Hello,

We sell firefighting equipment from a catalogue to works brigades, depots and municipal fire services. They keep asking for a tracked robot that carries a water monitor into places where a crew can't stand. Please design one. We expect to sell 100 a year.

It should throw 40 L/s at 8 bar, with up to 10 bar at the inlet, at any elevation from -5 to 60 degrees and 40 degrees to each side. It tows its own charged hose, which can pull back with 2.6 kN. The hose ends in an 80 mm snap coupling to GB 12514.3.

It has to pass a 1 m doorway with the monitor in any position, clear 100 mm of debris when standing level, drive at 1.4 m/s and climb a 20 degree ramp without the hose. Our buyers' trailers are set up for 370 kg.

The operator works by radio and needs to see ahead and behind. One charge should last 5 hours of normal mixed duty, and our chargers are 48 V. The robot works outdoors, soaked, to IP65, and must protect itself from radiant heat. If it dies on site, a crew must be able to tow it out. Brigades do their own repairs with hand tools, including changing a track.

We aim at a works cost of 30,000 euros each, with no more than 15,000 euros of tooling in all.

We run a general metalworking shop with machining, sheet work, welding and painting. We also have regular suppliers for castings, forgings, gears, extrusions, mouldings, formed plastics, rubber, printed parts and electronics.

Regards,
Product manager

**Design reasoning**

## The jet wants to tip the robot over

At 8 bar the water leaves at √(2 × 800,000 / 1,000) = 40 m/s, so 40 kg/s pushes back with 1,600 N. At 10 bar it is 2,000 N.

My mass estimate is 422 kg, centred 168 mm ahead of the rear road wheels. The weight holds 4,140 × 0.168 = about 700 N m. The nozzle pivots 700 mm above the ground, so a level jet tips with 1,600 × 0.70 = 1,120 N m. This conflict sets the layout. The battery, 39 kg, therefore goes as far forward as the hull allows.

| Choice | Option | Worked at the limit | Result |
|---|---|---|---|
| Holding the jet | Ballast 620 mm ahead of the rear wheels | (1,120 / 0.9 - 700) / (9.81 × 0.62) = 90 kg | Too heavy |
| | Rear wheels 130 mm further back | 142 mm from the sprocket's centre; teeth and arm end need 160 + 41 | Collides |
| | Throttle the water by elevation | 630 / 0.70 = 900 N level | Chosen |
| Towing the hose | At the inlet, 22.5 degrees down | 2,402 × 0.397 + 995 × 0.407 = 1,360 N m | Tips |
| | At a low bar, 4 degrees down | 2,594 × 0.140 + 181 × 0.310 = 420 N m | Chosen |
| Track motors | Across the hull | 2 × 248 mm in 354 mm | Doesn't fit |
| | Lengthwise, on bevel reducers | Side by side | Chosen |

A motorised butterfly valve limits the jet's tipping moment to 630 N m, nine tenths of what the weight holds. Full flow is available from 31 degrees up. Level, the flow is 40 × √(900 / 1,600) = 30 L/s. The controller reads the pressure behind the valve, the slope and the drive current, and takes slope and hose drag off the allowance. Without power the valve moves to a partly open angle.

## Pulling the hose from low down

A 25 mm bar crosses the hull's lower rear corner at a height of 140 mm, as low as the ground clearance allows. A 2 m aramid strap runs from it to the hose where that lies on the ground. The hose between strap and inlet stays slack. The inlet's ball swings up and down with it.

## Tracks, drives and springs

Each side has an 8 N m motor and a 30:1 reducer: 8 × 30 × 0.9 = 216 N m, with 400 N m at peak. On the sprocket's 152 mm pitch radius, both sides give 2,840 N steadily and 5,250 N at peak. The hose and about 200 N of rolling drag need 2,800 N. A 20 degree ramp needs 1,420 + 200 N. Hose and ramp together would need the peak, and there the full pull would tip the robot: 420 N m against the 260 its weight holds. So the controller keeps the pull's moment within nine tenths of what the weight holds on that slope. On 20 degrees this leaves 2,600 × 0.9 × 260 / 420 = 1,450 N, rolling drag included, because it counts all drive force beyond the slope's as pull. At 100 rpm the speed is 1.6 m/s.

Each sprocket shaft has its own housing with two 6208 bearings, 77 mm apart. With an estimated 5 kN of track pull, 56 mm outboard, the outer bearing carries 5 × 133 / 77 = 8.6 kN. Bending at that bearing is 5,000 × 56 / 6,283 = 45 MPa in the 40 mm shaft.

Three sprung wheels a side carry the robot. The end springs are 57 N/mm and the middle one 20, so most of the weight stands on the end wheels. The front wheels then keep some load while the hose pulls.

## Aiming without fighting the recoil

The nozzle's axis crosses both the pan and tilt axes. An offset of only 65 mm would ask 2,000 × 0.065 = 130 N m of a swivel, above its 125 N m peak. The gooseneck loops out to the left and comes back to keep the jet central.

Both swivels use an 80-tooth bronze wheel and a single-start worm. The worm holds its position without a brake. Its rated torque is 100 N m, against an estimated 40 N m from seals and nozzle. Most pieces are common to both swivels. The pan worm also has a tail for a handwheel.

A sliding sleeve changes the jet to fog. Above the gooseneck, a curtain head with six 2 mm jets sprays about 0.5 L/s over the robot. Its valve is open without power.

## Materials and processes at 100 a year

The tooling limit rules out casting dies and injection moulds. Plate, bar and stock elbows do most of the work.

| Pieces | Material | Process | What it asks of the shape |
|---|---|---|---|
| Hull, deck | S355 | Laser, brake, weld | Flat plates, few bends |
| Swing arms | S355 | Laser, bore | Both bores in one set-up |
| Sprockets | Wear steel 450 HB | Laser | Flat disc; hub bolted on |
| Wheels | 6061-T6 | Turn, anodise | Two halves around the guide horns |
| Carrier beams | C45 | Mill | One beam, turned over for the other side |
| Drive shafts, worms | 42CrMo4 | Turn; worms hardened, their journals ground | Open ends for grinding |
| Worm wheels | Phosphor bronze | Hob | Teeth without a throat, run in on the bench |
| Pipes, flanges | 304 | Saw, turn, weld | Stock DN65 and DN80 elbows |
| Swivel housings, nozzle | 6061-T6 | Mill, turn | Bores reached from the ends |
| Deck covers | PC V0, 3 mm | Form, rout | 4 degrees of draft |
| Tower, nose cover | A356 | Sand-cast, mill | 4 mm walls, 1 degree of draft |

Bought parts include the tracks, shocks, motors, reducers, bearings, seals, valves, battery, drivers, radios, cameras and connectors.

## Power and leads

The 48 V, 80 Ah battery holds 3.84 kWh, or 770 W on average over 5 hours. One plug joins the hull's wiring to the deck's. Deck sockets for different circuits differ in coding or number of poles, so a lead can't be plugged into the wrong voltage. Because the monitor only pans 45 degrees each way, a looped conduit reaches it without a slip ring. Cameras look forward from the nose and back from the tower.

## Building and repairing it

1. Weld and paint the hull, with the drag bar set between its sides.
2. Bolt on pivots and carrier beams, then arms, wheels and drives.
3. Slide each track on with its sprocket while the outer wheel halves are off. Tension it with one screw and clamp the slider from above.
4. Fit battery and drivers, then the deck, wired on the bench.
5. Fit the water pipe, inlet and monitor, then the covers.

The main fuse has its own rear hatch. Both deck covers come off with the monitor in place.

## Check against the brief

- **40 L/s at 8 bar at any elevation:** missed. Full flow starts at 31 degrees; it is 30 L/s level and 29 at -10. Two powered feet must drop behind the middles of the tracks, 450 mm behind the rear road wheels: even at 370 kg they give 3,630 × 0.618 × 0.9 = 2,020 N m, against 2,000 × 0.84 = 1,680 for 10 bar at -10 degrees. Turned 45 degrees aside, that jet tips the robot over one foot and the track's edge with 2,000 × 0.66 = 1,320, against 3,630 × 0.42 × 0.9 = 1,370; this hold and the feet's grip are to be tested. The nozzle's flow is to be tested.
- **Aim:** met, -10 to 70 degrees and 45 degrees each side.
- **10 bar supply:** to be tested by pressure test.
- **2.6 kN hose pull:** to be tested. On the level the steady drive force covers it with almost nothing to spare, and grip is unproven. With the strap on, the full pull leaves (630 - 420) / 0.70 = 300 N for the jet, or 17 L/s level, and less with the slack hose's weight. Driving on against that jet takes 2,594 + 200 + 300 = 3,090 N, more than the steady 2,840, so the motors need more steady torque.
- **Coupling:** male half to GB 12514.3; fit to be tested.
- **1 m doorway:** met. The tracks are 820 mm wide; the tilt motor swings out at full left pan and makes it about 890 mm.
- **100 mm clearance:** met, 120 mm standing level.
- **1.4 m/s:** met, 1.6 m/s.
- **20 degree ramp:** met for force; grip to be tested. The weight still holds 4,140 × (0.168 cos 20° - 0.278 sin 20°) = 260 N m.
- **370 kg:** missed, estimated 422 kg. At least 52 kg, plus what the feet weigh, must come out of the steel in hull, deck and running gear, at some cost in grip; their strength has to be worked out again. Any saving ahead of the rear road wheels also lowers what the jet and the hose's pull are allowed, so the robot must be weighed before their limits are set.
- **Radio and views:** provided; range to be tested.
- **5 hours, 48 V:** voltage met; running time to be tested.
- **IP65 and radiant heat:** to be tested. The plastic covers depend on the curtain, and need a heat shield for when it is dry.
- **Towing out:** two rear eyes, and a socket that frees the brakes with outside 24 V; to be tested. If it dies with its feet down, the crew must be able to raise them by hand once the water is off.
- **Hand-tool repairs:** to be tested with a track change.
- **Works cost and tooling:** not costed; both must be added up from suppliers' quotes and your own shop's hours before release. Laser-cut plate, stock elbows, shared swivel pieces, sand casting and formed covers serve them.

The remaining weak spots come from my trade-offs. With the strap left off, full hose drag can set the robot back on its sprockets, because the controller reckons the pull at the drag bar. A sensor there must tell it when the strap isn't pulling, so that it holds the pull to 2,600 × (630 - 210) / 1,360 = 800 N on the level, which leaves 210 N m for the jet if the power fails. How the sensor feels the strap, and how its lead enters the hull, have to be worked out. A valve stuck open at 10 bar with the nozzle low can tip it onto its inlet. It must open past its unpowered angle only with the feet down, and they may lift only once it is back at that angle and the pressure behind it has fallen; that gives up a strong jet on the move. Losing power on a ramp can tip it too: at 10 bar the partly open valve lets the jet tip with 300 N m, against the 260 that the weight holds on 20 degrees. Even on the level, the full hose pull makes it 420 + 300 = 720, against 700. So the unpowered angle must be made smaller, until the jet tips with no more than 630 - 420 = 210 N m, and the curtain's flow worked out again. Up a ramp the hose must still be towed with its water shut off at the pump, and the curtain is dry meanwhile. The plastic covers therefore need a heat shield of their own, which has yet to be designed. At the jet's limit the front wheels may lift about 15 mm, an estimate still to be tested.

## The robot can still rear up

The model that follows has no feet or valve lock, no smaller unpowered angle, no strap sensor, no heat shield, no stronger motors, and none of the lighter steel. All hold up its release: the steel because the robot would overload the trailers, the shield because heat can reach the covers while the curtain is dry, the motors because they can't steadily tow at full pull against the jet, and the others because the robot can tip.

design.py (build123d, millimetres) builds the pieces and their assembly, and ends with product, the parts list, where each made piece names the folder of its shop programs. Its other words: bodies: what moves as one, the first standing still; joins: how the copies of a body hold; joints: a tree, each at 0 in the pose drawn; stops: copies that meet at the end of a range; loops: pins that close a linkage; couples: gears, screws, belts and cables; springs: their two ends; cables: drawn only; order: each copy with the way it comes from, and how far; show: about six seconds of the product at work; carries: the load of its use; yearly: how many are made in a year; spec: the ratings, loads, sizes and flows of such a product; drives: what moves each axis; tools: tool points with their payload. Part 1 of 5:

FILE: design.py
"""Tracked firefighting robot with a 40 L/s pan-and-tilt water monitor. x forward from the sprocket axis, y left, z up."""

import math
from functools import cache

from build123d import *


# ---------------------------------------------------------------- hull
HULL_HALF, SIDE_T, BELLY_T = 185, 8, 5
HULL_IN = HULL_HALF - SIDE_T
HULL_REAR, HULL_FLOOR, HULL_TOP, HULL_CORNER = -90, 120, 328, 45
NOSE_FOOT, NOSE_X = 800, 872
NOSE_LIP, NOSE_PLATE_T = 40, 20  # the belly's lip, and the plate over it that meets debris
TOW_EYE, TOW_EYE_R, TOW_HOLE = (-114, 250), 24, 20  # for a 16 mm shackle pin
DRAG_BAR_X, DRAG_BAR_D, DRAG_PILOT, DRAG_EAR_R = -100, 25, (20, 16), 20  # the bar that pulls the hose, its ends, and their ears on the hull's sides
DRAG_BAR = (DRAG_BAR_X, HULL_FLOOR + DRAG_EAR_R)  # as low as the ground clearance allows
STRAP_W, STRAP_T, STRAP_L, STRAP_DROP = 50, 1.5, 2000, 4  # the hose strap, and its slope when it pulls
STRAP_TURNS, STRAP_LAYERS, STRAP_PITCH = 5, 4, 2  # stowed on the bar: turns to a layer, layers, and from one layer to the next
SERVICE_Z, SERVICE_SIZE, SERVICE_RIM, SERVICE_T = 245, (84, 104), 18, 5  # the fuse's hatch in the rear wall
SERVICE_BOLTS = [(a * (SERVICE_SIZE[0] + SERVICE_RIM) / 2, b * (SERVICE_SIZE[1] + SERVICE_RIM) / 2) for a in (-1, 1) for b in (-1, 0, 1)]
BRAKE_SOCKET = (-122, 308)  # y, z
RIM_T, RIM_HALF, GASKET_T, DECK_T = 12, 190, 2, 8
FOAM = 1.5  # a gasket's free thickness over the gap that the spacers round its screws keep
SPACERS = {4: (4.3, 6, 1), 6: (6.4, 10, GASKET_T), 8: (8.4, 14, GASKET_T)}
HATCH = (-52, 825, 163)  # rear, front, half width of the opening under the deck
DECK_Z = HULL_TOP + RIM_T + GASKET_T + DECK_T
DECK_BOLTS = [(x, s * 176) for x in range(-60, 721, 130) for s in (-1, 1)] + [(x, s * y) for x, y in ((-78, 90), (845, 60), (845, 160)) for s in (-1, 1)]
RAIL_X, RAIL_SIZE, RAIL_BOLT_Y = (441, 769), (30, 320, 12), 144  # battery rails
LEDGE_X, LEDGE_Z, LEDGE_SIZE, LEDGE_BOLTS, LEDGE_BOLT_Y = 185, 288, (180, 30, 8), (-70, 70), 154
TRAY_X, TRAY_HALF, TRAY_T = (-50, 275), 161, 4  # driver plate
TRAY_Z = LEDGE_Z + LEDGE_SIZE[2] + TRAY_T
# Units on the driver plate: length, width, height of the case, where the copies stand, and their turn. The drivers lie across its rear, so that the motor leads have slack
TRAY_UNITS = {"Servo driver": ((130, 84, 34), [(14, -82), (14, 82)], 90), "Contactor": ((60, 56, 36), [(130, 0)], 0), "Precharge unit": ((50, 30, 24), [(130, -56)], 0),
              "Inclinometer": ((50, 30, 20), [(130, 64)], 0)}
# Units under the deck, which cools the converters: their case, and where they hang
DECK_UNITS = {"Deck terminal": ((110, 26, 26), (500, -84)), "Converter 24 V": ((74, 74, 30), (640, 102)), "Converter 12 V": ((74, 58, 24), (760, 102))}
FUSE_SIZE, FUSE_TAB = (50, 30, 24), (44, 96)  # the main fuse hangs on a tab of the driver plate, behind its hatch
TRUNK_X, TRUNK_SOCKET, ROUND_PLUG_Z, ROUND_PLUG_L = 228, (40, 44, 38), 320, 55  # the one plug between hull and deck
DECK_TERMINAL_SIZE, DECK_TERMINAL_AT = DECK_UNITS["Deck terminal"]
EAR_REACH, EAR_T = 7, 3  # screw ears of the bought cases
BATTERY_SIZE = (360, 320, 165)  # as far forward as it goes, against the jet's recoil
BOX_X, BOX_SIZE, BOX_WALL, BOX_RIM_T, BOX_RIM_W, BOX_LID_T = 612, (176, 230, 54), 3, 8, 18, 5  # control box on the deck
BOX_BOLTS = [(x, s * 110) for x in (-83, 0, 83) for s in (-1, 1)] + [(s * 83, y) for y in (-37, 37) for s in (-1, 1)]
BOARD_SIZE, BOARD_AT, BOARD_HOLES, STANDOFF_H = (140, 100, 1.6), (612, -46), (130, 90), 8
BOARD_PLUGS = {"supply": (-46, 36), "monitor": (-14, 36), "drivers": (14, 38), "Gas sensor": (31, 38), "radio": (48, 38), "pressure": (63, 16), "throttle": (63, -2),
               "contactor": (-60, 19), "beacon": (-60, -2), "Lamp": (-60, -18)}
RADIO_SIZE, RADIO_AT = (70, 36, 20), [(636, 32), (636, 76)]
HARNESS_HOLE = (556, 56, 44)  # x, y, diameter
LEFT_SOCKET_X, RIGHT_SOCKET_X, FRONT_SOCKET_X, PLUG_TOP = 68, 166, 786, 46  # sealed sockets in the deck, and the height of their plugs
# Each kind of circuit has a coding of its own, so a plug fits only sockets with the same volts on the same poles: its connector, and its sockets
CONNECTORS = {"Key": ("M12 T-coded, 4 poles, 63 V 12 A", {"key": (LEFT_SOCKET_X, 72)}),
              "Charge line": ("M12 L-coded, 5 poles, 63 V 16 A", {"charge": (LEFT_SOCKET_X, 98)}),
              "Stop": ("M12 A-coded, 8 poles, 30 V 2 A", {"stop": (LEFT_SOCKET_X, 124)}),
              "Camera": ("M12 D-coded, 4 poles, 60 V 4 A", {"rear camera": (RIGHT_SOCKET_X, -78), "Camera": (FRONT_SOCKET_X, -48)}),
              "Light": ("M12 B-coded, 5 poles, 60 V 4 A", {"beacon": (RIGHT_SOCKET_X, -104), "Lamp": (FRONT_SOCKET_X, 20)}),
              "Bus": ("M12 A-coded, 5 poles, 60 V 4 A", {"Gas sensor": (FRONT_SOCKET_X, 52), "pressure": (290, -128), "throttle": (RIGHT_SOCKET_X + 26, -91)}),
              "Coaxial": ("coaxial, 50 ohm", {"data": (RIGHT_SOCKET_X, -130), "video": (LEFT_SOCKET_X + 26, 132)})}
DECK_SOCKETS = {name: point for _, sockets in CONNECTORS.values() for name, point in sockets.items()}
CONDUIT_AT, CONDUIT_HOLE = (294, 122), 40  # in the deck cover, outside the handwheel's sweep; the conduit's plug passes it
MONITOR_SOCKET, MONITOR_HOLE = (150, 103), 20  # on the deck, behind the motor's plug
VENT_AT = (240, -70)
INLET_NOTCH = (-65, 48)  # front end and width of the deck's notch under the inlet

# ---------------------------------------------------------------- running gear; u runs outward from the track's centre plane
GAUGE_HALF = 330
TRACK_W, TRACK_LINKS, TRACK_PITCH, BELT_T, LUG_H, HORN_H, HORN_U = 160, 29, 87, 14, 20, 40, (23, 34)
SPROCKET, SPROCKET_TEETH, SPROCKET_T, SPROCKET_TURN = (0, 221), 11, 15, 11
SPROCKET_PITCH_R = TRACK_PITCH * SPROCKET_TEETH / (2 * math.pi)
CORD_DEPTH = 8  # of the track's steel cords under its inner face
SPROCKET_ROOT_R, SPROCKET_TIP_R, SPROCKET_BORE, SPROCKET_BOLT_R, SPROCKET_CAP_R = SPROCKET_PITCH_R - CORD_DEPTH, 160, 80, 52, 31
RING_D, RING_WALL, RING_W = 203, 8, 14
WHEEL_R, IDLER_R, ROLLER_R = 70, 93, 58
WHEEL_Z = WHEEL_R + BELT_T + LUG_H
WHEEL_X = (210, 455, 699)
IDLER, ROLLER = (830, 247), (436, 374)
SPAN_R = (900, None, 2500, 2500, 1500)  # bow of the track's free runs, from the sprocket forward along the ground
PIVOT_X, PIVOT_Z, PIVOT_BOLT_R = (308, 553), 195, 39
ARM_T, ARM_U = 15, 10
PIVOT_BEARING, PIVOT_SPAN, PIVOT_BOSS_L, PIVOT_BOSS_GRIP, PIVOT_BOSS_BOLT_R = (30, 55, 13), 30, 28.5, 8.5, 36  # two bearings to an arm, so far from middle to middle
TRAILING_AXLE = (WHEEL_X[0] - PIVOT_X[0], WHEEL_Z - PIVOT_Z)
LEADING_AXLE = (WHEEL_X[2] - PIVOT_X[1], WHEEL_Z - PIVOT_Z)
TRAILING_EYE, LEADING_EYE = (-111, -32), (133, -12)
TRAILING_SWING, LEADING_SWING = (-5, 16), (-4, 9)  # droop and bump, from the height at rest
SHOCK_TOPS = ((231, 306), (328, 283), (570, 301))
SHOCK_EYE_W, SHOCK_PIN_D, SHOCK_TUBE, SHOCK_HEAD = 24, 16, 88, 24
SHOCK_SEATS = {"rear": 36, "middle": 46, "front": 46}  # from the lower eye; the rear spring has the longest stroke, so it sits lower
PISTON_R, PISTON_L, PISTON_TOP = 9, 8, 76
COILS = {"rear": (43, 6.75, 7), "middle": (41, 6, 5), "front": (41, 6, 6.5)}  # mean diameter, turns, wire
HUB_D, HUB_HALF, AXLE_D, WHEEL_BEARING = 64, 21, 25, (25, 52, 15)  # all ball bearings are of the sealed kind, 2RS
AXLE_SLOT = 3
BEARING_GRIP, KEY_GRIP = 0.01, 0.03  # on the radius of a bearing's tight seat, and on the width of a P9 keyseat
FACE_CORD, FACE_GROOVE, DRIVE_RING, PIVOT_RING = 2.5, (3.4, 1.9), 138, 92  # O-rings between the flanges and the hull: cord, groove, bores
BONDED_SEAL = (10.7, 16, 1.5)
WHEEL_U, WHEEL_FLOOR_U, CAP_RECESS = (36, 72), 60, 2
CAP_H, CAP_GRIP = 17, 11
CAP, SMALL_CAP = (44, 33, 25), (37, 28, 20)  # radii: outside, screws, hollow
CAP_TURNS = {"rear": 34, "middle": 3, "front": 52, "idler": 62, "roller": 40}
BEAM_X, BEAM_Z, BEAM_U, BEAM_SIZE = (240, 765), 277, -80, (40, 50)
PAD_X, PAD_T, BOLT_PAIR = (350, 610), GAUGE_HALF + BEAM_U - BEAM_SIZE[0] - HULL_HALF, 26
BLOCK_X, BLOCK_SIZE, BLOCK_LIP = (279, 442, 515), (50, 58), 5
CLAMP_T, CLAMP_REACH, CLAMP_BOLT_U = 8, 10, 48  # the plate under each block: how far it reaches under the beam, and its bolts from the beam
SLIDER_X, SLIDER_W, TONGUE_H, TENSION_DEPTH, DOWEL_AT, KEEPER_T = 709, 50, 22, 12, 16, 12
TENSION = (-26, 10)  # the idler's travel: back to change the track, forward as it stretches
KEEPER_PAIR, CLAMP_DEPTH, CLAMP_WASHER = 30, 26.5, (13, 35, 5)  # the keeper's bolts; the slider's clamp bolt from the beam's face
NUT_POCKET = (752.5, 7, 30, 26)  # x, width, length, depth
IDLER_BOSS = (718, 274)
DRIVE_BOLT_R, DRIVE_PILOT, DRIVE_BEARING, DRIVE_SEATS, HOUSING_L = 62, 90, (40, 80, 18), (3, 80), 110  # from the hull's side
DRIVE_KEYS = ((-110, -40), (118, 168))
SEAL_SLEEVE, HUB_END, WASHER_T = (98, 113), 173, 7
HUB_START, SLEEVE_RING = SEAL_SLEEVE[1], (40, 2, 2.7)  # the sleeve's O-ring: bore, cord, width of its room
MOTOR_X, MOTOR_IN, MOTOR_BOLT_R, MOTOR_L, REDUCER_RATIO = 112, 85, 72.5, 248, 30

# ---------------------------------------------------------------- waterway and monitor
PIPE_Z, PIPE_D, PIPE_BEND, PIPE_WALL, PIPE_REAR = 397, 76.1, 63.5, 3, -67  # DN65 to ISO 1127
NECK_D, NECK_BEND = 88.9, 76.2  # DN80 short-radius elbows to ASME B16.9
BORE, PILOT_D, PILOT_L, SEAL_CORD, RELIEF = 70, 85, 7.5, 3, 4
PAN_X, PAN_Z, TILT_X, TILT_Z, NOZZLE_Y, TILT_NOW = 422, 504, 608, 700, 0, 3
PAN_RANGE, TILT_RANGE = 45, (-10, 70)  # what the controller allows
STOP_ARC, STOP_R, STOP_PIN, STOP_SLOT = 94, 69.5, (8, 28), (10, 7)  # hard stop: a pin in the worm wheel, a slot in the drum
PAN_STOPS, TILT_STOPS = ((middle - STOP_ARC / 2, middle + STOP_ARC / 2) for middle in (0, sum(TILT_RANGE) / 2))
BASE_D, BASE_T, FOOT_T, FOOT_SINK, STUD_R = 185, 12, 10, 10, 80  # the monitor's own flange, with eight M10 studs; no pipe standard's
BASE_Z = PIPE_Z + PIPE_BEND
LEG_Y, LEG_T, LEG_BEND, LEG_BOLTS = 70, 8, 15, (65, 104)
REAR_X, REAR_T, REAR_BOLTS = -45, 5, (-16, 85)
REAR_DEVICES = {"Stop button": (152, 420), "Charge socket": (110, 420), "Key switch": (72, 420)}  # y, z
INLET_X, BALL_X, BALL_R, INLET_DROP, TAIL_L, COUPLING_L = -75, -197, 55, 22.5, 115, 82
INLET_RING_R, INLET_MOUTH, EAR_W, EAR_L, BALL_PIN_D, BALL_PLUG = 64, 6, 36, 18, 13, (-4, 48)  # mouth, ears and plug along the socket from the ball's middle
BALL_SEAL = (106, 14)  # bore of the O-ring, and how far ahead of the ball's middle it lies
THREAD_L, LOCK_AT, NIPPLE_L = 34, 47, 66  # from the mouth: end of the thread, set screws, end of the pilot
PASS_R, SEAL_LEAD = 45 - 0.541 * 2, (52, 57.5)  # the thread's core bore runs on, and in it the O-ring passes the set screws' holes untouched; a cone of 14 degrees then squeezes it
BARB_R, BARB_L, RELEASE_L, RELEASE_FLANGE = 49, 34, 28, (60, 10)
GAUGE_X, GAUGE_BOSS_H, GAUGE_L = 320, 14, 52  # pressure transmitter on the main pipe, three bores after the throttle
THROTTLE_X, THROTTLE_L, THROTTLE_R, THROTTLE_TOP, THROTTLE_FLANGE_T, THROTTLE_BOLT_R = 90, 80, 44, 78, 6, 25  # butterfly valve under the hump, with a top flange ISO 5211 F05
THROTTLE_DRIVE = (100, 80, 66)  # its actuator
FLANGE_D, FLANGE_T, FLANGE_L, FLANGE_BOLT_R = 124, 8, 16, 54
DRUM_D, DRUM_Z, DRUM_ROOM, COVER_BOLT_R = 186, (7, 77), 167, 88
MAIN_BEARING, NECK_BEARING, MAIN_BEARING_Z, NECK_BEARING_Z = (120, 150, 16), (85, 110, 13), 4, 44
MODULE, PRESSURE_ANGLE, WHEEL_TEETH, WORM_D, WORM_Z, WHEEL_W, WORM_L, BACKLASH = 2, 14.5, 80, 24, 29, 16, 40, 0.12
LEAD_ANGLE = math.degrees(math.asin(MODULE / WORM_D))
WORM_LEAD = math.pi * MODULE / math.cos(math.radians(LEAD_ANGLE))
WHEEL_PITCH_D = WHEEL_TEETH * WORM_LEAD / math.pi
WORM_Y = (WHEEL_PITCH_D + WORM_D) / 2
BOSS_HALF, BOSS_OVER, BOSS_ROUND, BOSS_BOLT, WORM_BEARING, WORM_SEAT = 70, 28, 12, 15.5, (15, 32, 9), 55
KNOB_D, KNOB_L, KNOB_GAP, KNOB_BORE, KNOB_FLAT = 72, 18, 8, 12, 5  # the handwheel on the pan worm, and how far it stands off the boss
COVER_BOLT_ANGLES = (0, 48, 132, 180, 240, 300)  # clear of the worm
GREASE_PORTS = [(-22, 102), (22, 102)]
WEEP_D, WEEP_Z = 4.5, 59.5
SWITCH_ANGLE = 220  # of the limit switch about the tilt axis
DRUM_TAPS = [(-24, -74), (24, -74), (-50, 58), (50, 58)]
ADAPTER_L, ADAPTER_FLOOR, GEARMOTOR_BOLT_R, CAN_D, CAN_L, CAN_GLAND = 47, 34, 24.5, 68, 185, 41
CAN_BORE, CAN_FLANGE_T, CAN_CORNER_R, CAN_BOLT_R = 54, 6, 43, 38
NECK_Z = PAN_Z + DRUM_Z[1] + FLANGE_L + NECK_BEND
TILT_Y = NOZZLE_Y + NECK_BEND + FLANGE_L + DRUM_Z[1]
CROSS_PIPE_L = TILT_Y + FLANGE_L - NECK_BEND
SHORT_PIPE_L = math.hypot(TILT_X - PAN_X, TILT_Z - NECK_Z) - 2 * NECK_BEND
SPRAYER_Y, VALVE_Z, VALVE_H, VALVE_TURN = 112, 729, 77, 25
CUP_FLOOR, JET_Z, JET_D = 77, 81, 2  # in the sprayer
SPRAYER_R, SPRAYER_LOCK_Z = 21, 64
NOZZLE_ROOT, NOZZLE_LIP, SLEEVE_S, SLEEVE_STROKE, VANES_S, VANES_T = 64, 334, (151, 368), 22, 104, 26  # along the nozzle from the tilt axis
BUMPER_S, WAIST_S, GUIDE_S, GUIDE_FLAT, FOG_TEETH, FOG_ANGLE = (336, 358), (244, 258), 208, 56.5, 24, 60
ACTUATOR_TURN, ACTUATOR_R, ACTUATOR_S, ACTUATOR_FLAT, ACTUATOR_HOLES = 225, 78, 248, 56.5, [(16, 0), (44, 0)]
LUG_S, LUG_L, LUG_FLAT, LUG_BOLT, ACTUATOR_FOOT = 112, 24, 51.5, 10, 44
JUNCTION_AT, JUNCTION_SIZE, JUNCTION_WALL, JUNCTION_LID = (-20, -136, 492), (132, 68, 112), 10, (122, 68, 8)
JUNCTION_GLANDS, JUNCTION_SCREWS, JUNCTION_FRONT, JUNCTION_REAR = (-47, -16, 16, 47), (-31, 0, 31), (41, 83), 63
TERMINAL_SIZE = (60, 26, 22)
BRACKET_BOLTS = [(x, z) for x in (-18, 18) for z in (520, 555)]

# ---------------------------------------------------------------- covers
COVER_X, COVER_HALF, COVER_Z, COVER_DRAFT, COVER_WALL = (-47, 765), (192, 152), 384, 4, 3
# x, height of the shoulder, crown over it, radius of the shoulder
COVER_ROWS = [(-80, 528, 0, 20), (103, 528, 0, 20), (125, 520, 0, 20), (152, 497, 0, 20), (180, 475, 0, 20), (225, 467, 1, 18), (330, 464, 6, 18), (500, 461, 9, 18),
              (620, 453, 13, 18), (690, 439, 18, 16), (735, 419, 25, 14), (765, 401, 24, 12), (780, 391, 23, 12)]
COVER_ARCH = (130, 250, 702, 431)  # start and top of the rear slope, front end, height
COVER_SEAM = 2  # it parts across the monitor's axis
COVER_POST, COVER_POST_Z = 66, {-1: COVER_Z, 1: 360}  # at the seam each cover has a post in the arch, behind the return roller; the front one reaches down over its bracket
COVER_SCREWS_X, COVER_SCREW_Z, COVER_FOOT, COVER_BRACKET_T = (25, 110, PAN_X - 17, PAN_X + 17, 722), 395, 24, 5
ANTENNA_BRACKET_T, ANTENNA_BEND = 6, 10
ANTENNA_AT, ANTENNA_Z, ANTENNA_NOTCH, ANTENNA_FOOT_Y, ANTENNA_BASE_H = (14, 160), 499, 36, 106, 20
TOWER_Z, TOWER_HALF, TOWER_REAR, TOWER_FRONT, TOWER_STEP, TOWER_WALL = (528, 661), 58, -81, (90, 34), (-29, 559), 4
CAST_DRAFT = 1  # on the upright walls of tower and nose
TOWER_SCREWS, TOWER_FOOT, TOWER_HOLE = [(-12, -48), (-12, 48), (36, -48), (36, 48)], (10, 8), (20, 0, 30)
BEACON_X, REAR_CAMERA_Z, SOUND_PORT = -31, 612, (-43, 609)
NOSE_REAR, NOSE_LEAN, NOSE_WALL, NOSE_EDGE = 767, 5, 4, 11
NOSE_SECTION = [(186, DECK_Z), (184, 387, 14), (140, 392, 40), (62, 470, 70)]  # y, z, radius
NOSE_DEVICES = {"Lamp": (0, 54, 60), "Camera": (-86, 42, 36), "Gas sensor": (62, 32, 22)}  # y, height over the deck, barrel
NOSE_SCREW_Y, NOSE_BLOCK = 125, 20

S235, S355, C45, CRMO, SS304 = "mild steel S235", "structural steel S355", "steel C45", "alloy steel 42CrMo4", "stainless steel 304"
ALU, ALU_SHEET, ALU_CAST, EPDM, SPONGE = "aluminium 6061-T6", "aluminium 5052-H32", "aluminium A356", "rubber EPDM", "foam"  # closed-cell EPDM
YELLOW, GREY, BLACK, ANODISED = "#f2d21e paint", "#6f7478 paint", "black paint", "black anodised"
STAINLESS, STEEL_LOOK, ZINC, BLACKENED, RUBBER, PLASTIC = "stainless steel", "steel", "zinc steel", "blackened steel", "black rubber", "black plastic"
PITCH = {3: 0.5, 4: 0.7, 5: 0.8, 6: 1, 8: 1.25, 10: 1.5, 12: 1.75, 14: 2, 20: 2.5}
CLEAR = {3: 3.4, 4: 4.5, 5: 5.5, 6: 6.6, 8: 9, 10: 11, 12: 13.5}
LOW = (Align.CENTER, Align.CENTER, Align.MIN)
HIGH = (Align.CENTER, Align.CENTER, Align.MAX)


# ================================================================ sketch helpers
def polar(r, degrees):
    return (r * math.cos(math.radians(degrees)), r * math.sin(math.radians(degrees)))


def circle_of(r, count, start=0):
    return [polar(r, start + 360 * k / count) for k in range(count)]


def shifted(point, origin):
    return (point[0] - origin[0], point[1] - origin[1])


def outline(points, plane=Plane.XY):
    """A sketch through corners (u, v). A third number rounds that corner, or chamfers it if it is negative."""
    corners = []
    for before, point, after in zip(points[-1:] + points, points, points[1:] + points[:1]):
        here, size = Vector(*point[:2]), point[2] if len(point) > 2 else 0
        back, on = ((Vector(*p[:2]) - here).normalized() for p in (before, after))
        half = math.radians(back.get_angle(on)) / 2
        cut = size / math.tan(half) if size > 0 else -size
        crown = here + (back + on).normalized() * size * (1 / math.sin(half) - 1) if size > 0 else None
        corners.append((here + back * cut, crown, here + on * cut))
    with BuildSketch(plane) as sketch:
        with BuildLine():
            for (start, crown, end), (following, _, _) in zip(corners, corners[1:] + corners[:1]):
                if crown is not None:
                    ThreePointArc(start, crown, end)
                elif (end - start).length > 1e-6:
                    Line(start, end)
                if (following - end).length > 1e-6:
                    Line(end, following)
        make_face()
    return sketch.sketch


def section(points):
    """The half section (r, z) of a turned piece."""
    return outline(points, Plane.XZ)


def beside(path, distance):
    """The corners of an open path, moved to its left."""
    ways = [(Vector(*b[:2]) - Vector(*a[:2])).normalized() for a, b in zip(path, path[1:])]
    lefts = [Vector(-w.Y, w.X) for w in ways]
    moves = [(a + b) * (distance / (1 + a.dot(b))) for a, b in zip(lefts[:1] + lefts, lefts + lefts[-1:])]
    return [(p[0] + m.X, p[1] + m.Y) for p, m in zip(path, moves)]


def turns_left(a, b, c):
    return (b[0] - a[0]) * (c[1] - b[1]) > (b[1] - a[1]) * (c[0] - b[0])


def folded(path, thickness, radius):
    """The section of bent sheet in XZ. The path is its underside; the metal lies to the left."""
    left = [turns_left(*path[k - 1:k + 2]) for k in range(1, len(path) - 1)]
    under = [0, *(radius + thickness * inward for inward in left), 0]
    upper = [0, *(radius + thickness * (not inward) for inward in left), 0]
    return outline([(*p, r) for p, r in zip(path, under)] + [(*p, r) for p, r in zip(beside(path, thickness), upper)][::-1], Plane.XZ)


def lever(a, ra, b, rb):
    """Two rounds joined by their tangents."""
    way = math.degrees(math.atan2(b[1] - a[1], b[0] - a[0]))
    spread = math.degrees(math.acos((ra - rb) / math.dist(a, b)))
    on = lambda centre, r, angle: Vector(*centre) + Vector(*polar(r, way + angle))
    with BuildSketch() as sketch:
        with BuildLine():
            ThreePointArc(on(a, ra, spread), on(a, ra, 180), on(a, ra, -spread))
            Line(on(a, ra, -spread), on(b, rb, -spread))
            ThreePointArc(on(b, rb, -spread), on(b, rb, 0), on(b, rb, spread))
            Line(on(b, rb, spread), on(a, ra, spread))
        make_face()
    return sketch.sketch


def blind_tap(d, depth, pitch=None):
    """The room of a blind tapped hole: its thread, the pilot below it and the drill's point. A reamed one has its stock for pitch."""
    pitch = pitch or PITCH[d]
    pilot, floor = (d - pitch) / 2, -depth - max(2 * pitch, 1)
    with BuildPart() as room:
        revolve(section([(0, 0), (d / 2, 0), (d / 2, -depth), (pilot, -depth), (pilot, floor), (0, floor - 0.36 * pilot)]), Axis.Z)
    return room.part


def ring_groove(r, z, way=1, depth=2.35):
    """Corners of the groove for a 3 mm O-ring in a shaft of radius r, from z on."""
    return [(r, z), (r - depth, z), (r - depth, z + 4 * way), (r, z + 4 * way)]


def face_groove(bore):
    """Corners of the groove for an O-ring in a flange's face at z = 0, from the inside out."""
    (width, depth), r = FACE_GROOVE, bore / 2
    return [(r, 0), (r, depth), (r + width, depth), (r + width, 0)]


def pilot_corners(z, way):
    """The sealed pilot of the waterway's flanges, from its shoulder at z to its end."""
    r = PILOT_D / 2 - 0.03
    return [(r, z), *ring_groove(r, z + 1.5 * way, way), (r, z + PILOT_L * way, -0.6), (BORE / 2, z + PILOT_L * way)]


# ================================================================ hull
HULL_LINE = [(HULL_REAR, HULL_TOP), (HULL_REAR, HULL_FLOOR + HULL_CORNER), (HULL_REAR + HULL_CORNER, HULL_FLOOR), (NOSE_FOOT, HULL_FLOOR), (NOSE_X - 6, HULL_TOP)]
NOSE_SLOPE = Plane((NOSE_FOOT, 0, HULL_FLOOR), x_dir=(HULL_LINE[-1][0] - NOSE_FOOT, 0, HULL_TOP - HULL_FLOOR), z_dir=(HULL_FLOOR - HULL_TOP, 0, HULL_LINE[-1][0] - NOSE_FOOT))  # x up it, z inward
BELLY_PATH = [*HULL_LINE[:-1], (NOSE_FOOT + NOSE_LIP * NOSE_SLOPE.x_dir.X, HULL_FLOOR + NOSE_LIP * NOSE_SLOPE.x_dir.Z)]
SERVICE_FACE = Plane((HULL_REAR, 0, SERVICE_Z), x_dir=(0, 1, 0), z_dir=(-1, 0, 0))
BELLY_BEND = 8


def make_hull_side():
    ear_end, ear_top = DRAG_BAR_X - DRAG_EAR_R, HULL_FLOOR + 2 * DRAG_EAR_R
    ear = [(HULL_REAR, ear_top, SIDE_T), (ear_end, ear_top, DRAG_EAR_R), (ear_end, HULL_FLOOR, DRAG_EAR_R)]
    with BuildPart() as side:
        with BuildSketch():
            add(outline([HULL_LINE[0], *ear, (*HULL_LINE[-2], BELLY_BEND + BELLY_T), HULL_LINE[-1]]))
            add(lever((HULL_REAR + 2 * TOW_EYE_R, TOW_EYE[1]), 2 * TOW_EYE_R, TOW_EYE, TOW_EYE_R))
            with Locations(TOW_EYE):
                Circle(TOW_HOLE / 2, mode=Mode.SUBTRACT)
            with Locations(DRAG_BAR):
                Circle(DRAG_PILOT[0] / 2 + 0.25, mode=Mode.SUBTRACT)
            with Locations(SPROCKET):
                Circle(DRIVE_PILOT / 2 + 0.2, mode=Mode.SUBTRACT)
                with PolarLocations(DRIVE_BOLT_R, 6):
                    Circle(CLEAR[10] / 2, mode=Mode.SUBTRACT)
            with Locations(*[(x, PIVOT_Z) for x in PIVOT_X]):
                Circle(20.2, mode=Mode.SUBTRACT)
                with PolarLocations(PIVOT_BOLT_R, 4, 45):
                    Circle(CLEAR[10] / 2, mode=Mode.SUBTRACT)
            with Locations(*[(x, BEAM_Z) for x in PAD_X]), GridLocations(BOLT_PAIR, 0, 2, 1):
                Circle(CLEAR[10] / 2, mode=Mode.SUBTRACT)
        extrude(amount=SIDE_T)
    return side.part


def make_drag_bar():
    """Its shoulders lie on the hull's sides; its ends pass through them, with a 5 mm fillet weld all round outside."""
    pilot, end = DRAG_PILOT[0] / 2, HULL_IN + DRAG_PILOT[1]
    half = [(DRAG_BAR_D / 2, HULL_IN, -0.5), (pilot, HULL_IN), (pilot, end, -1), (0, end)]
    with BuildPart() as bar:
        revolve(section(backward(half, 0)[::-1] + half), Axis.Z)
    return bar.part


def make_belly():
    with BuildPart() as belly:
        extrude(folded(BELLY_PATH, BELLY_T, BELLY_BEND), HULL_IN, both=True)
        with BuildSketch(SERVICE_FACE):
            RectangleRounded(*SERVICE_SIZE, 10)
            with Locations(*SERVICE_BOLTS):
                Circle(3)
            with Locations((BRAKE_SOCKET[0], SERVICE_Z - BRAKE_SOCKET[1])):
                Circle(11.25)
        extrude(amount=-BELLY_T, mode=Mode.SUBTRACT)
    return belly.part


def make_nose_plate():
    """From the belly's lip up to the rim, which its inner edge meets."""
    length = (HULL_TOP - HULL_FLOOR - NOSE_PLATE_T * NOSE_SLOPE.z_dir.Z) / NOSE_SLOPE.x_dir.Z - NOSE_LIP
    with BuildPart() as plate:
        Box(length, 2 * HULL_IN, NOSE_PLATE_T, align=(Align.MIN, Align.CENTER, Align.MIN))
    return plate.part


def service_sketch(hole_d, opening):
    with BuildSketch() as sketch:
        RectangleRounded(*(size + 2 * SERVICE_RIM for size in SERVICE_SIZE), 9)
        if opening:
            RectangleRounded(*SERVICE_SIZE, 10, mode=Mode.SUBTRACT)
        with Locations(*SERVICE_BOLTS):
            Circle(hole_d / 2, mode=Mode.SUBTRACT)
    return sketch.sketch


def make_fuse_hatch():
    with BuildPart() as hatch:
        extrude(service_sketch(CLEAR[6], False), SERVICE_T)
    return hatch.part


def make_fuse_hatch_gasket():
    with BuildPart() as gasket:
        extrude(service_sketch(SPACERS[6][1] + 0.5, True), FOAM * GASKET_T / 2, both=True)
    return gasket.part


def deck_sketch(hole_d, hatch):
    with BuildSketch() as sketch:
        with Locations(((HULL_REAR + NOSE_X) / 2 - 2, 0)):
            RectangleRounded(NOSE_X - HULL_REAR + 4, 2 * RIM_HALF, 6)
        if hatch:
            with Locations(((HATCH[0] + HATCH[1]) / 2, 0)):
                RectangleRounded(HATCH[1] - HATCH[0], 2 * HATCH[2], 10, mode=Mode.SUBTRACT)
        with Locations(*DECK_BOLTS):
            Circle(hole_d / 2, mode=Mode.SUBTRACT)
    return sketch.sketch


def make_hull_rim():
    with BuildPart() as rim:
        extrude(deck_sketch(8, True), RIM_T)
    return rim.part


def make_deck_gasket():
    with BuildPart() as gasket:
        extrude(deck_sketch(SPACERS[8][1] + 0.5, True), FOAM * GASKET_T / 2, both=True)
    return gasket.part


def ear_holes(size, centre=(0, 0), turn=0):
    return [shifted(centre, polar(s * (size[0] / 2 + EAR_REACH), turn)) for s in (1, -1)]


def board_holes(centre=(0, 0)):
    return [(centre[0] + a * BOARD_HOLES[0] / 2, centre[1] + b * BOARD_HOLES[1] / 2) for a in (-1, 1) for b in (-1, 1)]


def cover_half(x, z=COVER_Z):
    """Half width of the deck cover's skirt."""
    taper = (COVER_HALF[1] - COVER_HALF[0]) / (COVER_X[1] - COVER_X[0])
    return COVER_HALF[0] + taper * (x - COVER_X[0]) - (z - COVER_Z) * math.tan(math.radians(COVER_DRAFT))


def skirt_plane(x, side):
    """The skirt's outer face at one of its screws, z outward."""
    here = Vector(x, side * cover_half(x, COVER_SCREW_Z), COVER_SCREW_Z)
    along = Vector(x + 1, side * cover_half(x + 1, COVER_SCREW_Z), COVER_SCREW_Z) - here
    up = Vector(x, side * cover_half(x, COVER_SCREW_Z + 1), COVER_SCREW_Z + 1) - here
    return Plane(here, x_dir=along, z_dir=up.cross(along) * side)


def cover_bracket_plane(x, side):
    """On the deck under a skirt screw, x outward."""
    skirt = skirt_plane(x, side)
    inside = skirt.origin - skirt.z_dir * COVER_WALL
    return Plane((inside.X, inside.Y, DECK_Z), x_dir=(skirt.z_dir.X, skirt.z_dir.Y, 0), z_dir=(0, 0, 1))


COVER_BRACKET_HOLES = [(-COVER_FOOT, -8), (-COVER_FOOT, 8)]
ANTENNA_BRACKET_HOLES = [(ANTENNA_FOOT_Y - ANTENNA_AT[1], -8), (ANTENNA_FOOT_Y - ANTENNA_AT[1], 8)]
LEG_HOLES = [(PAN_X + a * LEG_BOLTS[0], b * LEG_BOLTS[1]) for a in (-1, 1) for b in (-1, 1)]
REAR_HOLES = [(REAR_BOLTS[0], s * REAR_BOLTS[1]) for s in (-1, 1)]


def make_deck():
    brackets = [cover_bracket_plane(x, s).from_local_coords(p) for x in COVER_SCREWS_X for s in (-1, 1) for p in COVER_BRACKET_HOLES]
    units = [*((RADIO_SIZE, centre) for centre in RADIO_AT), *DECK_UNITS.values(), (TRUNK_SOCKET, MONITOR_SOCKET, 90)]
    taps = {3: board_holes(BOARD_AT), 4: [p for unit in units for p in ear_holes(*unit)],
            5: [(p.X, p.Y) for p in brackets] + [(ANTENNA_AT[0] + dx, s * ANTENNA_FOOT_Y) for _, dx in ANTENNA_BRACKET_HOLES for s in (-1, 1)],
            8: LEG_HOLES + REAR_HOLES, 16: [*DECK_SOCKETS.values(), VENT_AT]}
    with BuildPart() as deck:
        extrude(deck_sketch(CLEAR[8], False), DECK_T)
        with BuildSketch():
            with Locations((INLET_NOTCH[0], 0)):
                RectangleRounded(60, INLET_NOTCH[1], 6, align=(Align.MAX, Align.CENTER))
        extrude(amount=DECK_T, mode=Mode.SUBTRACT)
        with Locations(HARNESS_HOLE[:2]):
            Hole(HARNESS_HOLE[2] / 2)
        with Locations(MONITOR_SOCKET):
            Hole(MONITOR_HOLE / 2)
        for d, points in taps.items():
            with Locations(*points):
                Hole(d / 2)
    return deck.part


def make_battery_rail():
    with BuildPart() as rail:
        Box(*RAIL_SIZE, align=LOW)
        with GridLocations(0, 2 * RAIL_BOLT_Y, 1, 2):
            Hole(4)
    return rail.part


def make_ledge():
    with BuildPart() as ledge:
        Box(*LEDGE_SIZE, align=(Align.CENTER, Align.MAX, Align.MIN))
        with Locations(*[(x, LEDGE_BOLT_Y - HULL_IN) for x in LEDGE_BOLTS]):
            Hole(3)
    return ledge.part


TRAY_PATH = [(TRAY_X[0] + TRAY_T, -FUSE_TAB[1]), (TRAY_X[0] + TRAY_T, 0), (TRAY_X[1], 0)]
TRUNK_SCREWS = ear_holes(TRUNK_SOCKET, (TRUNK_X, 0), 90)


def make_driver_plate():
    rear = TRAY_X[0] + 2 * TRAY_T
    with BuildPart() as plate:
        extrude(folded(TRAY_PATH, TRAY_T, TRAY_T), FUSE_TAB[0] / 2, both=True)
        with BuildSketch():
            with Locations(((rear + TRAY_X[1]) / 2, 0)):
                RectangleRounded(TRAY_X[1] - rear, 2 * TRAY_HALF, 10)
        extrude(amount=TRAY_T)
        with Locations(*[(LEDGE_X + x, s * LEDGE_BOLT_Y) for x in LEDGE_BOLTS for s in (-1, 1)]):
            Hole(CLEAR[6] / 2)
        with Locations(*TRUNK_SCREWS, *[p for size, centres, turn in TRAY_UNITS.values() for centre in centres for p in ear_holes(size, centre, turn)]):
            Hole(2)
        with Locations(*[Plane((TRAY_X[0], 0, SERVICE_Z - TRAY_Z + TRAY_T + z), z_dir=(-1, 0, 0)) for z, _ in ear_holes(FUSE_SIZE)]):
            Hole(2, TRAY_T)
    return plate.part


BOX_WALL_PATH = [(-BOX_SIZE[0] / 2, BOX_SIZE[1] / 2), (-BOX_SIZE[0] / 2, 0), (BOX_SIZE[0] / 2, 0), (BOX_SIZE[0] / 2, BOX_SIZE[1] / 2)]


def make_control_box_wall():
    with BuildPart() as wall:
        extrude(folded(BOX_WALL_PATH, BOX_WALL, BOX_WALL), BOX_SIZE[2] / 2, both=True)
    return wall.part


def control_box_sketch(hole_d, opening):
    with BuildSketch() as sketch:
        RectangleRounded(BOX_SIZE[0] + 8, BOX_SIZE[1] + 8, 8)
        if opening:
            RectangleRounded(BOX_SIZE[0] + 8 - 2 * BOX_RIM_W, BOX_SIZE[1] + 8 - 2 * BOX_RIM_W, 4, mode=Mode.SUBTRACT)
        with Locations(*BOX_BOLTS):
            Circle(hole_d / 2, mode=Mode.SUBTRACT)
    return sketch.sketch


def make_control_box_rim():
    with BuildPart() as rim:
        extrude(control_box_sketch(6, True), BOX_RIM_T)
    return rim.part


def make_control_box_gasket():
    with BuildPart() as gasket:
        extrude(control_box_sketch(SPACERS[6][1] + 0.5, True), FOAM * GASKET_T / 2, both=True)
    return gasket.part


def make_control_box_lid():
    with BuildPart() as lid:
        extrude(control_box_sketch(CLEAR[6], False), BOX_LID_T)
    return lid.part


def make_control_board():
    with BuildPart() as board:
        with BuildSketch():
            Rectangle(*BOARD_SIZE[:2])
            with Locations(*board_holes()):
                Circle(1.6, mode=Mode.SUBTRACT)
        extrude(amount=BOARD_SIZE[2])
    return board.part


# ================================================================ track drive; z runs outward from the hull's side
def keyseat(r, span, width, depth):
    """The room of a DIN 6885 A key on the +x side of a shaft along z."""
    with BuildPart() as seat:
        with BuildSketch(Plane.YZ.offset(r - depth)):
            with Locations((0, sum(span) / 2)):
                SlotOverall(span[1] - span[0], width, rotation=90)
        extrude(amount=2 * depth)
    return seat.part


def make_drive_housing():
    seat, inner, outer = DRIVE_BEARING[1] / 2 - BEARING_GRIP, DRIVE_SEATS[0] + DRIVE_BEARING[2], DRIVE_SEATS[1]
    with BuildPart() as housing:
        revolve(section([(seat, -14, -1), (DRIVE_PILOT / 2 - 0.03, -14, -1), (DRIVE_PILOT / 2 - 0.03, 0), *face_groove(DRIVE_RING), (75, 0, -0.5), (75, 14, -1), (50, 14, 2),
                         (50, HOUSING_L, -1.5), (seat, HOUSING_L, -1), (seat, outer), (36, outer), (36, inner), (seat, inner)]), Axis.Z)
        with PolarLocations(DRIVE_BOLT_R, 6):
            Hole(CLEAR[10] / 2)
    return housing.part


def make_drive_shaft():
    """The bearings' inner rings turn under the track's pull, and are pressed on."""
    journal, inner, outer = DRIVE_BEARING[0] / 2 + BEARING_GRIP, DRIVE_SEATS[0] + DRIVE_BEARING[2], DRIVE_SEATS[1]
    with BuildPart() as shaft:
        revolve(section([(0, -116), (2.3, -120), (17.49, -120, -1), (17.49, -9, 1), (20, -9, -1), (20, 0.5), (18.8, 0.5), (18.8, 4.5), (20, 4.5), (journal, 5.5), (journal, inner), (24, inner, -0.5), (24, outer, -0.5),
                         (journal, outer), (journal, SEAL_SLEEVE[0] - 1), (19.965, SEAL_SLEEVE[0] - 0.5), (19.965, HUB_END - 1, -1), (0, HUB_END - 1)]), Axis.Z)
        add(keyseat(17.5, DRIVE_KEYS[0], 10 - KEY_GRIP, 5), mode=Mode.SUBTRACT)
        add(keyseat(20, DRIVE_KEYS[1], 12 - KEY_GRIP, 5), mode=Mode.SUBTRACT)
        with Locations((0, 0, HUB_END - 1)):
            add(blind_tap(10, 22), mode=Mode.SUBTRACT)
    return shaft.part


SPROCKET_FACE = GAUGE_HALF - HULL_HALF - SPROCKET_T / 2


def make_seal_sleeve():
    """The shaft seal runs on it; its O-ring shuts the way along the keyway."""
    (start, end), (bore, cord, width) = SEAL_SLEEVE, SLEEVE_RING
    room = bore / 2 + 0.78 * cord
    with BuildPart() as sleeve:
        revolve(section([(room, start), (25, start, -0.5), (25, end, -1), (bore / 2, end, -0.5), (bore / 2, start + width), (room, start + width)]), Axis.Z)
    return sleeve.part


def make_sprocket_hub():
    bore, pilot = 20, SPROCKET_BORE / 2 - 0.15
    with BuildPart() as hub:
        revolve(section([(bore, HUB_START, -0.5), (36, HUB_START, -1), (36, SPROCKET_FACE - 14, 2), (63, SPROCKET_FACE - 14, -1), (63, SPROCKET_FACE, -0.5),
                         (pilot, SPROCKET_FACE), (pilot, HUB_END, -1), (bore, HUB_END, -0.5)]), Axis.Z)
        Box(23.3, 12, 2 * HUB_END, align=(Align.MIN, Align.CENTER, Align.MIN), mode=Mode.SUBTRACT)
        with PolarLocations(SPROCKET_BOLT_R, 6, 30):
            Hole(CLEAR[10] / 2)
        with Locations((0, 0, HUB_END)), PolarLocations(SPROCKET_CAP_R, 4, 45):
            add(blind_tap(6, 12), mode=Mode.SUBTRACT)
    return hub.part


def make_sprocket():
    tooth = [(SPROCKET_ROOT_R - 2, -8.2, 8), (SPROCKET_TIP_R, -4, 8), (SPROCKET_TIP_R, 4, 8), (SPROCKET_ROOT_R - 2, 8.2, 8)]  # radius, angle, rounding
    with BuildPart() as sprocket:
        with BuildSketch():
            add(outline([(*polar(r, 360 * k / SPROCKET_TEETH + angle), rounding) for k in range(SPROCKET_TEETH) for r, angle, rounding in tooth]))
            Circle(SPROCKET_ROOT_R - 0.03)
            Circle(SPROCKET_BORE / 2, mode=Mode.SUBTRACT)
            with PolarLocations(77, 6, 30):
                SlotOverall(42, 26, rotation=90, mode=Mode.SUBTRACT)
            with PolarLocations(SPROCKET_BOLT_R, 6):
                Circle(5, mode=Mode.SUBTRACT)
        extrude(amount=SPROCKET_T)
    return sprocket.part


def make_sprocket_ring():
    with BuildPart() as ring:
        Cylinder(RING_D / 2, RING_W, align=LOW)
        Hole(RING_D / 2 - RING_WALL)
    return ring.part


def make_sprocket_cap():
    with BuildPart() as cap:
        revolve(section([(0, WASHER_T + 1), (24.2, WASHER_T + 1), (24.2, 0, -0.5), (39, 0, -0.5), (39, 12, -1), (22, 12, 1), (22, 20, -2), (0, 20)]), Axis.Z)
        with PolarLocations(SPROCKET_CAP_R, 4, 45):
            Hole(CLEAR[6] / 2)
    return cap.part


def make_end_washer():
    with BuildPart() as washer:
        revolve(section([(CLEAR[10] / 2, 0), (24, 0, -0.5), (24, WASHER_T, -0.5), (11.2, WASHER_T), (CLEAR[10] / 2, WASHER_T - 5.7)]), Axis.Z)
    return washer.part

# ================================================================ suspension
ARM_FACE = ARM_U - ARM_T / 2  # the arms' faces toward each other; an arm's first bearing is flush with it
PIVOT_REACH = ARM_FACE + PIVOT_SPAN + PIVOT_BEARING[2]
# Between two arms and under the end washer; between an arm's bearings; in place of a leading arm
PIVOT_SPACERS = {"Short pivot spacer": 2 * ARM_FACE, "Pivot spacer": PIVOT_SPAN - PIVOT_BEARING[2], "Long pivot spacer": PIVOT_REACH + ARM_FACE}
PIVOT_SHOULDER, PIVOT_END = GAUGE_HALF - HULL_HALF - PIVOT_REACH, GAUGE_HALF - HULL_HALF + PIVOT_REACH + 2 * ARM_FACE
PIVOT_SEAT_D, PIVOT_SHOULDER_R = PIVOT_BEARING[1] - 2 * BEARING_GRIP, 18.5


def make_pivot_shaft():
    """Its end screw clamps the bearings' inner rings and their spacers against the shoulder."""
    end, journal = PIVOT_END - 1, PIVOT_BEARING[0] / 2 - 0.015
    with BuildPart() as shaft:
        revolve(section([(0, -7), (20, -7, -1), (20, 0), *face_groove(PIVOT_RING), (52, 0, -0.5), (52, 14, -1), (22, 14, 6), (22, PIVOT_SHOULDER - 2, -0.5), (PIVOT_SHOULDER_R, PIVOT_SHOULDER - 2),
                         (PIVOT_SHOULDER_R, PIVOT_SHOULDER), (journal, PIVOT_SHOULDER), (journal, end, -1), (0, end)]), Axis.Z)
        with PolarLocations(PIVOT_BOLT_R, 4, 45):
            Hole(5)
        with Locations((0, 0, end)):
            add(blind_tap(10, 22), mode=Mode.SUBTRACT)
    return shaft.part


def pivot_spacer(name):
    bore, length = PIVOT_BEARING[0] / 2 + 0.1, PIVOT_SPACERS[name]
    with BuildPart() as spacer:
        revolve(section([(bore, 0, -0.5), (PIVOT_SHOULDER_R, 0, -0.3), (PIVOT_SHOULDER_R, length, -0.3), (bore, length, -0.5)]), Axis.Z)
    return spacer.part


def make_short_pivot_spacer():
    return pivot_spacer("Short pivot spacer")


def make_pivot_spacer():
    return pivot_spacer("Pivot spacer")


def make_long_pivot_spacer():
    return pivot_spacer("Long pivot spacer")


def make_pivot_boss():
    """Holds an arm's second bearing; z from the arm's face, its pilot in the arm's bore."""
    seat, pilot, shoulder = PIVOT_SEAT_D / 2, PIVOT_BEARING[2] - ARM_T, PIVOT_SPAN - ARM_T
    with BuildPart() as boss:
        revolve(section([(24.5, pilot), (seat - 0.025, pilot, -0.4), (seat - 0.025, 0), (CAP[0], 0, -0.5), (CAP[0], PIVOT_BOSS_L, -0.5), (seat, PIVOT_BOSS_L, -0.6), (seat, shoulder), (24.5, shoulder)]), Axis.Z)
        with Locations((0, 0, PIVOT_BOSS_L)):
            with PolarLocations(PIVOT_BOSS_BOLT_R, 4):
                CounterBoreHole(CLEAR[5] / 2, 5, PIVOT_BOSS_L - PIVOT_BOSS_GRIP)
            with PolarLocations(CAP[1], 4, 45):
                add(blind_tap(5, 11), mode=Mode.SUBTRACT)
    return boss.part


def swing_arm(axle, eye):
    with BuildPart() as arm:
        with BuildSketch() as plate:
            add(lever((0, 0), 28, axle, 28))
            add(lever(axle, 30, eye, 14))
            Circle(CAP[0])
            with Locations(axle):
                Circle(41)
        extrude(plate.sketch, ARM_T)
        Hole(PIVOT_SEAT_D / 2)
        with Locations(axle):
            Hole(HUB_D / 2)
        with Locations(eye):
            Hole(6)
        with PolarLocations(PIVOT_BOSS_BOLT_R, 4):
            Hole(2.5)
    return arm.part


def make_trailing_arm():
    return swing_arm(TRAILING_AXLE, TRAILING_EYE)


def make_leading_arm():
    return swing_arm(LEADING_AXLE, LEADING_EYE)


def make_wheel_hub():
    """Its seats close by 0.04 as it is pressed into its arm, so the bearings go in with retaining compound."""
    seat, step, fit = WHEEL_BEARING[1] / 2 + 0.02, HUB_HALF - WHEEL_BEARING[2], HUB_D / 2 + 0.03
    shoulder = ARM_U + ARM_T / 2
    with BuildPart() as hub:
        revolve(section([(seat, -HUB_HALF, -0.6), (fit - 0.3, -HUB_HALF, -1), (fit - 0.3, 0), (fit, 1.5), (fit, shoulder), (35, shoulder), (35, HUB_HALF, -0.5), (seat, HUB_HALF, -0.6),
                         (seat, step), (23, step), (23, -step), (seat, -step)]), Axis.Z)
    return hub.part


def make_axle():
    """A blade in its slot holds it while the first nut is tightened."""
    step = HUB_HALF - WHEEL_BEARING[2]
    nut = WHEEL_FLOOR_U
    half = [(15.5, step, -0.5), (AXLE_D / 2, step), (AXLE_D / 2, nut - 6, -0.6), (8.2, nut - 6), (8.2, nut - 1), (10, nut - 1), (10, nut + 12, -1.5), (0, nut + 12)]
    with BuildPart() as axle:
        revolve(section([(p[0], -p[1], *p[2:]) for p in half[::-1]] + half), Axis.Z)
        with Locations((0, 0, nut + 12)):
            Box(30, AXLE_SLOT, AXLE_SLOT, align=HIGH, mode=Mode.SUBTRACT)
    return axle.part


def wheel_half(r, cap):
    """One half of a twin wheel; z is u."""
    bore, (inner, outer) = AXLE_D / 2 + 0.02, WHEEL_U
    with BuildPart() as wheel:
        revolve(section([(bore, HUB_HALF, -0.5), (16, HUB_HALF, -0.5), (16, inner, 1), (r, inner, 3), (r, outer, 3), (r - 8, outer, -1), (r - 14, WHEEL_FLOOR_U + CAP_RECESS),
                         (cap[0] + 0.15, WHEEL_FLOOR_U + CAP_RECESS), (cap[0] + 0.15, WHEEL_FLOOR_U), (bore, WHEEL_FLOOR_U, -0.5)]), Axis.Z)
        with Locations((0, 0, WHEEL_FLOOR_U)), PolarLocations(cap[1], 4):
            add(blind_tap(5, 11), mode=Mode.SUBTRACT)
    return wheel.part


def make_road_wheel():
    return wheel_half(WHEEL_R, CAP)


def make_idler_wheel():
    return wheel_half(IDLER_R, CAP)


def make_return_roller():
    return wheel_half(ROLLER_R, SMALL_CAP)


def hub_cap(outside, screws, hollow):
    with BuildPart() as cap:
        revolve(section([(0, CAP_H - 3), (hollow, CAP_H - 3), (hollow, 0, -0.5), (outside, 0, -0.5), (outside, CAP_H, -1.5), (0, CAP_H)]), Axis.Z)
        with Locations((0, 0, CAP_H)), PolarLocations(screws, 4):
            CounterBoreHole(CLEAR[5] / 2, 5, CAP_H - CAP_GRIP)
    return cap.part


def make_hub_cap():
    return hub_cap(*CAP)


def make_roller_cap():
    return hub_cap(*SMALL_CAP)


def make_carrier_beam():
    """x as in the robot, z outward from its outer face. It is turned over for the other side, so the clamp bolt's slot goes right through; the lower one drains."""
    length, (depth, height) = BEAM_X[1] - BEAM_X[0], BEAM_SIZE
    with BuildPart() as beam:
        with Locations((sum(BEAM_X) / 2, 0)):
            Box(length, height, depth, align=HIGH)
        with BuildSketch():
            with Locations((SLIDER_X + sum(TENSION) / 2, 0)):
                RectangleRounded(SLIDER_W + TENSION[1] - TENSION[0], TONGUE_H + 0.2, 6.5)
        extrude(amount=-depth, mode=Mode.SUBTRACT)
        with BuildSketch(Plane.XZ):
            with Locations((SLIDER_X + sum(TENSION) / 2, -CLAMP_DEPTH)):
                SlotCenterToCenter(TENSION[1] - TENSION[0] + 1, CLEAR[12])
        extrude(amount=height, both=True, mode=Mode.SUBTRACT)
        with BuildSketch():
            with Locations((NUT_POCKET[0], 0)):
                SlotOverall(NUT_POCKET[2], NUT_POCKET[1], rotation=90)
        extrude(amount=-NUT_POCKET[3], mode=Mode.SUBTRACT)
        with Locations(*[(x, 0) for x in BLOCK_X]), GridLocations(BOLT_PAIR, 0, 2, 1):
            add(blind_tap(10, 26), mode=Mode.SUBTRACT)
        with Locations(*[Plane((x, 0, -depth), x_dir=(1, 0, 0), z_dir=(0, 0, -1)) for x in PAD_X]), GridLocations(BOLT_PAIR, 0, 2, 1):
            add(blind_tap(10, 26), mode=Mode.SUBTRACT)
        with Locations(Plane((BEAM_X[1], 0, -TENSION_DEPTH), z_dir=(1, 0, 0))):
            Hole(6.1, 24)
    return beam.part


def make_beam_pad():
    with BuildPart() as pad:
        Box(60, BEAM_SIZE[1], PAD_T, align=LOW)
        with GridLocations(BOLT_PAIR, 0, 2, 1):
            Hole(CLEAR[10] / 2)
    return pad.part


def carrier_block(length):
    """Its lip lies on the beam; y is up."""
    half = BEAM_SIZE[1] / 2
    with BuildPart() as block:
        with Locations((0, -half, -BLOCK_LIP)):
            Box(*BLOCK_SIZE, length + BLOCK_LIP, align=(Align.CENTER, Align.MIN, Align.MIN))
        Box(BLOCK_SIZE[0], BEAM_SIZE[1], BLOCK_LIP, align=HIGH, mode=Mode.SUBTRACT)
        with GridLocations(BOLT_PAIR, 0, 2, 1):
            Hole(CLEAR[10] / 2)
        with Locations(Plane((0, -half, CLAMP_BOLT_U), x_dir=(1, 0, 0), z_dir=(0, -1, 0))), GridLocations(BOLT_PAIR, 0, 2, 1):
            add(blind_tap(8, 14), mode=Mode.SUBTRACT)
    return block.part


SHORT_BLOCK, LONG_BLOCK = -ARM_U - ARM_T / 2 - BEAM_U, ARM_U - ARM_T / 2 - BEAM_U


def make_carrier_block():
    return carrier_block(SHORT_BLOCK)


def make_long_carrier_block():
    return carrier_block(LONG_BLOCK)


def make_clamp_plate():
    """Holds a carrier block's lip down on the beam; y outward from the beam's face."""
    with BuildPart() as plate:
        with BuildSketch():
            with Locations((0, (SHORT_BLOCK - CLAMP_REACH) / 2)):
                RectangleRounded(BLOCK_SIZE[0], SHORT_BLOCK + CLAMP_REACH, 3)
            with Locations((0, CLAMP_BOLT_U)), GridLocations(BOLT_PAIR, 0, 2, 1):
                Circle(CLEAR[8] / 2, mode=Mode.SUBTRACT)
        extrude(amount=CLAMP_T)
    return plate.part


def shock_plate(block_x, tops, corners):
    eyes = [shifted(top, (block_x, BEAM_Z)) for top in tops]
    with BuildPart() as plate:
        with BuildSketch() as shape:
            add(outline(corners))
            for eye in eyes:
                add(lever((0, eye[1]), 17, eye, 13))
        extrude(shape.sketch, ARM_T)
        with GridLocations(BOLT_PAIR, 0, 2, 1):
            Hole(CLEAR[10] / 2)
        with Locations(*eyes):
            Hole(6)
    return plate.part


def make_rear_shock_plate():
    return shock_plate(BLOCK_X[0], SHOCK_TOPS[:2], [(-26, -28, 4), (26, -28, 4), (26, 60, 18), (-26, 60, 18)])


def make_front_shock_plate():
    return shock_plate(BLOCK_X[2], SHOCK_TOPS[2:], [(-30, -28, 4), (28, -28, 4), (28, 54, 4), (-30, 54, 4)])


def make_roller_plate():
    axle = shifted(ROLLER, (BLOCK_X[1], BEAM_Z))
    with BuildPart() as plate:
        with BuildSketch():
            add(outline([(-30, -28, 4), (30, -28, 4), (30, axle[1]), (-30, axle[1])]))
            with Locations(axle):
                Circle(41)
        extrude(amount=ARM_T)
        with GridLocations(BOLT_PAIR, 0, 2, 1):
            Hole(CLEAR[10] / 2)
        with Locations(axle):
            Hole(HUB_D / 2)
    return plate.part


DOWELS = [(DOWEL_AT, -DOWEL_AT), (DOWEL_AT, DOWEL_AT)]
DOWEL_D, DOWEL_SEAT = 10.01, 9.97  # 10 m6, pressed into the hole of an undersize reamer
TONGUE_L = BEAM_SIZE[0] + 0.15  # the keeper is bolted tight on it once, on the bench, and the slider still runs


def make_slider():
    """A bolt from above, between hull and track, clamps its tongue to the beam."""
    with BuildPart() as slider:
        Box(SLIDER_W, BEAM_SIZE[1], SHORT_BLOCK, align=LOW)
        with BuildSketch():
            RectangleRounded(SLIDER_W, TONGUE_H, 7)
        extrude(amount=-TONGUE_L)
        with Locations((0, 0, SHORT_BLOCK)):
            add(blind_tap(12, 24), mode=Mode.SUBTRACT)
            with Locations(*DOWELS):
                add(blind_tap(DOWEL_SEAT, 18, DOWEL_SEAT - 9.7), mode=Mode.SUBTRACT)
        with Locations(Plane((0, 0, -TONGUE_L), x_dir=(1, 0, 0), z_dir=(0, 0, -1))), GridLocations(KEEPER_PAIR, 0, 2, 1):
            add(blind_tap(10, 15.5), mode=Mode.SUBTRACT)
        with Locations(Plane((0, TONGUE_H / 2, -CLAMP_DEPTH), z_dir=(0, 1, 0))):
            Hole(6)
        with Locations(Plane((SLIDER_W / 2, 0, -TENSION_DEPTH), z_dir=(1, 0, 0))):
            Hole(6)
        with Locations(Plane((-SLIDER_W / 2, 0, -TENSION_DEPTH), z_dir=(-1, 0, 0))):
            Hole(6.5, 22)
    return slider.part


def make_keeper():
    with BuildPart() as keeper:
        with BuildSketch():
            RectangleRounded(SLIDER_W + 10, BEAM_SIZE[1] - 4, 4)
            with GridLocations(KEEPER_PAIR, 0, 2, 1):
                Circle(CLEAR[10] / 2, mode=Mode.SUBTRACT)
        extrude(amount=KEEPER_T)
    return keeper.part
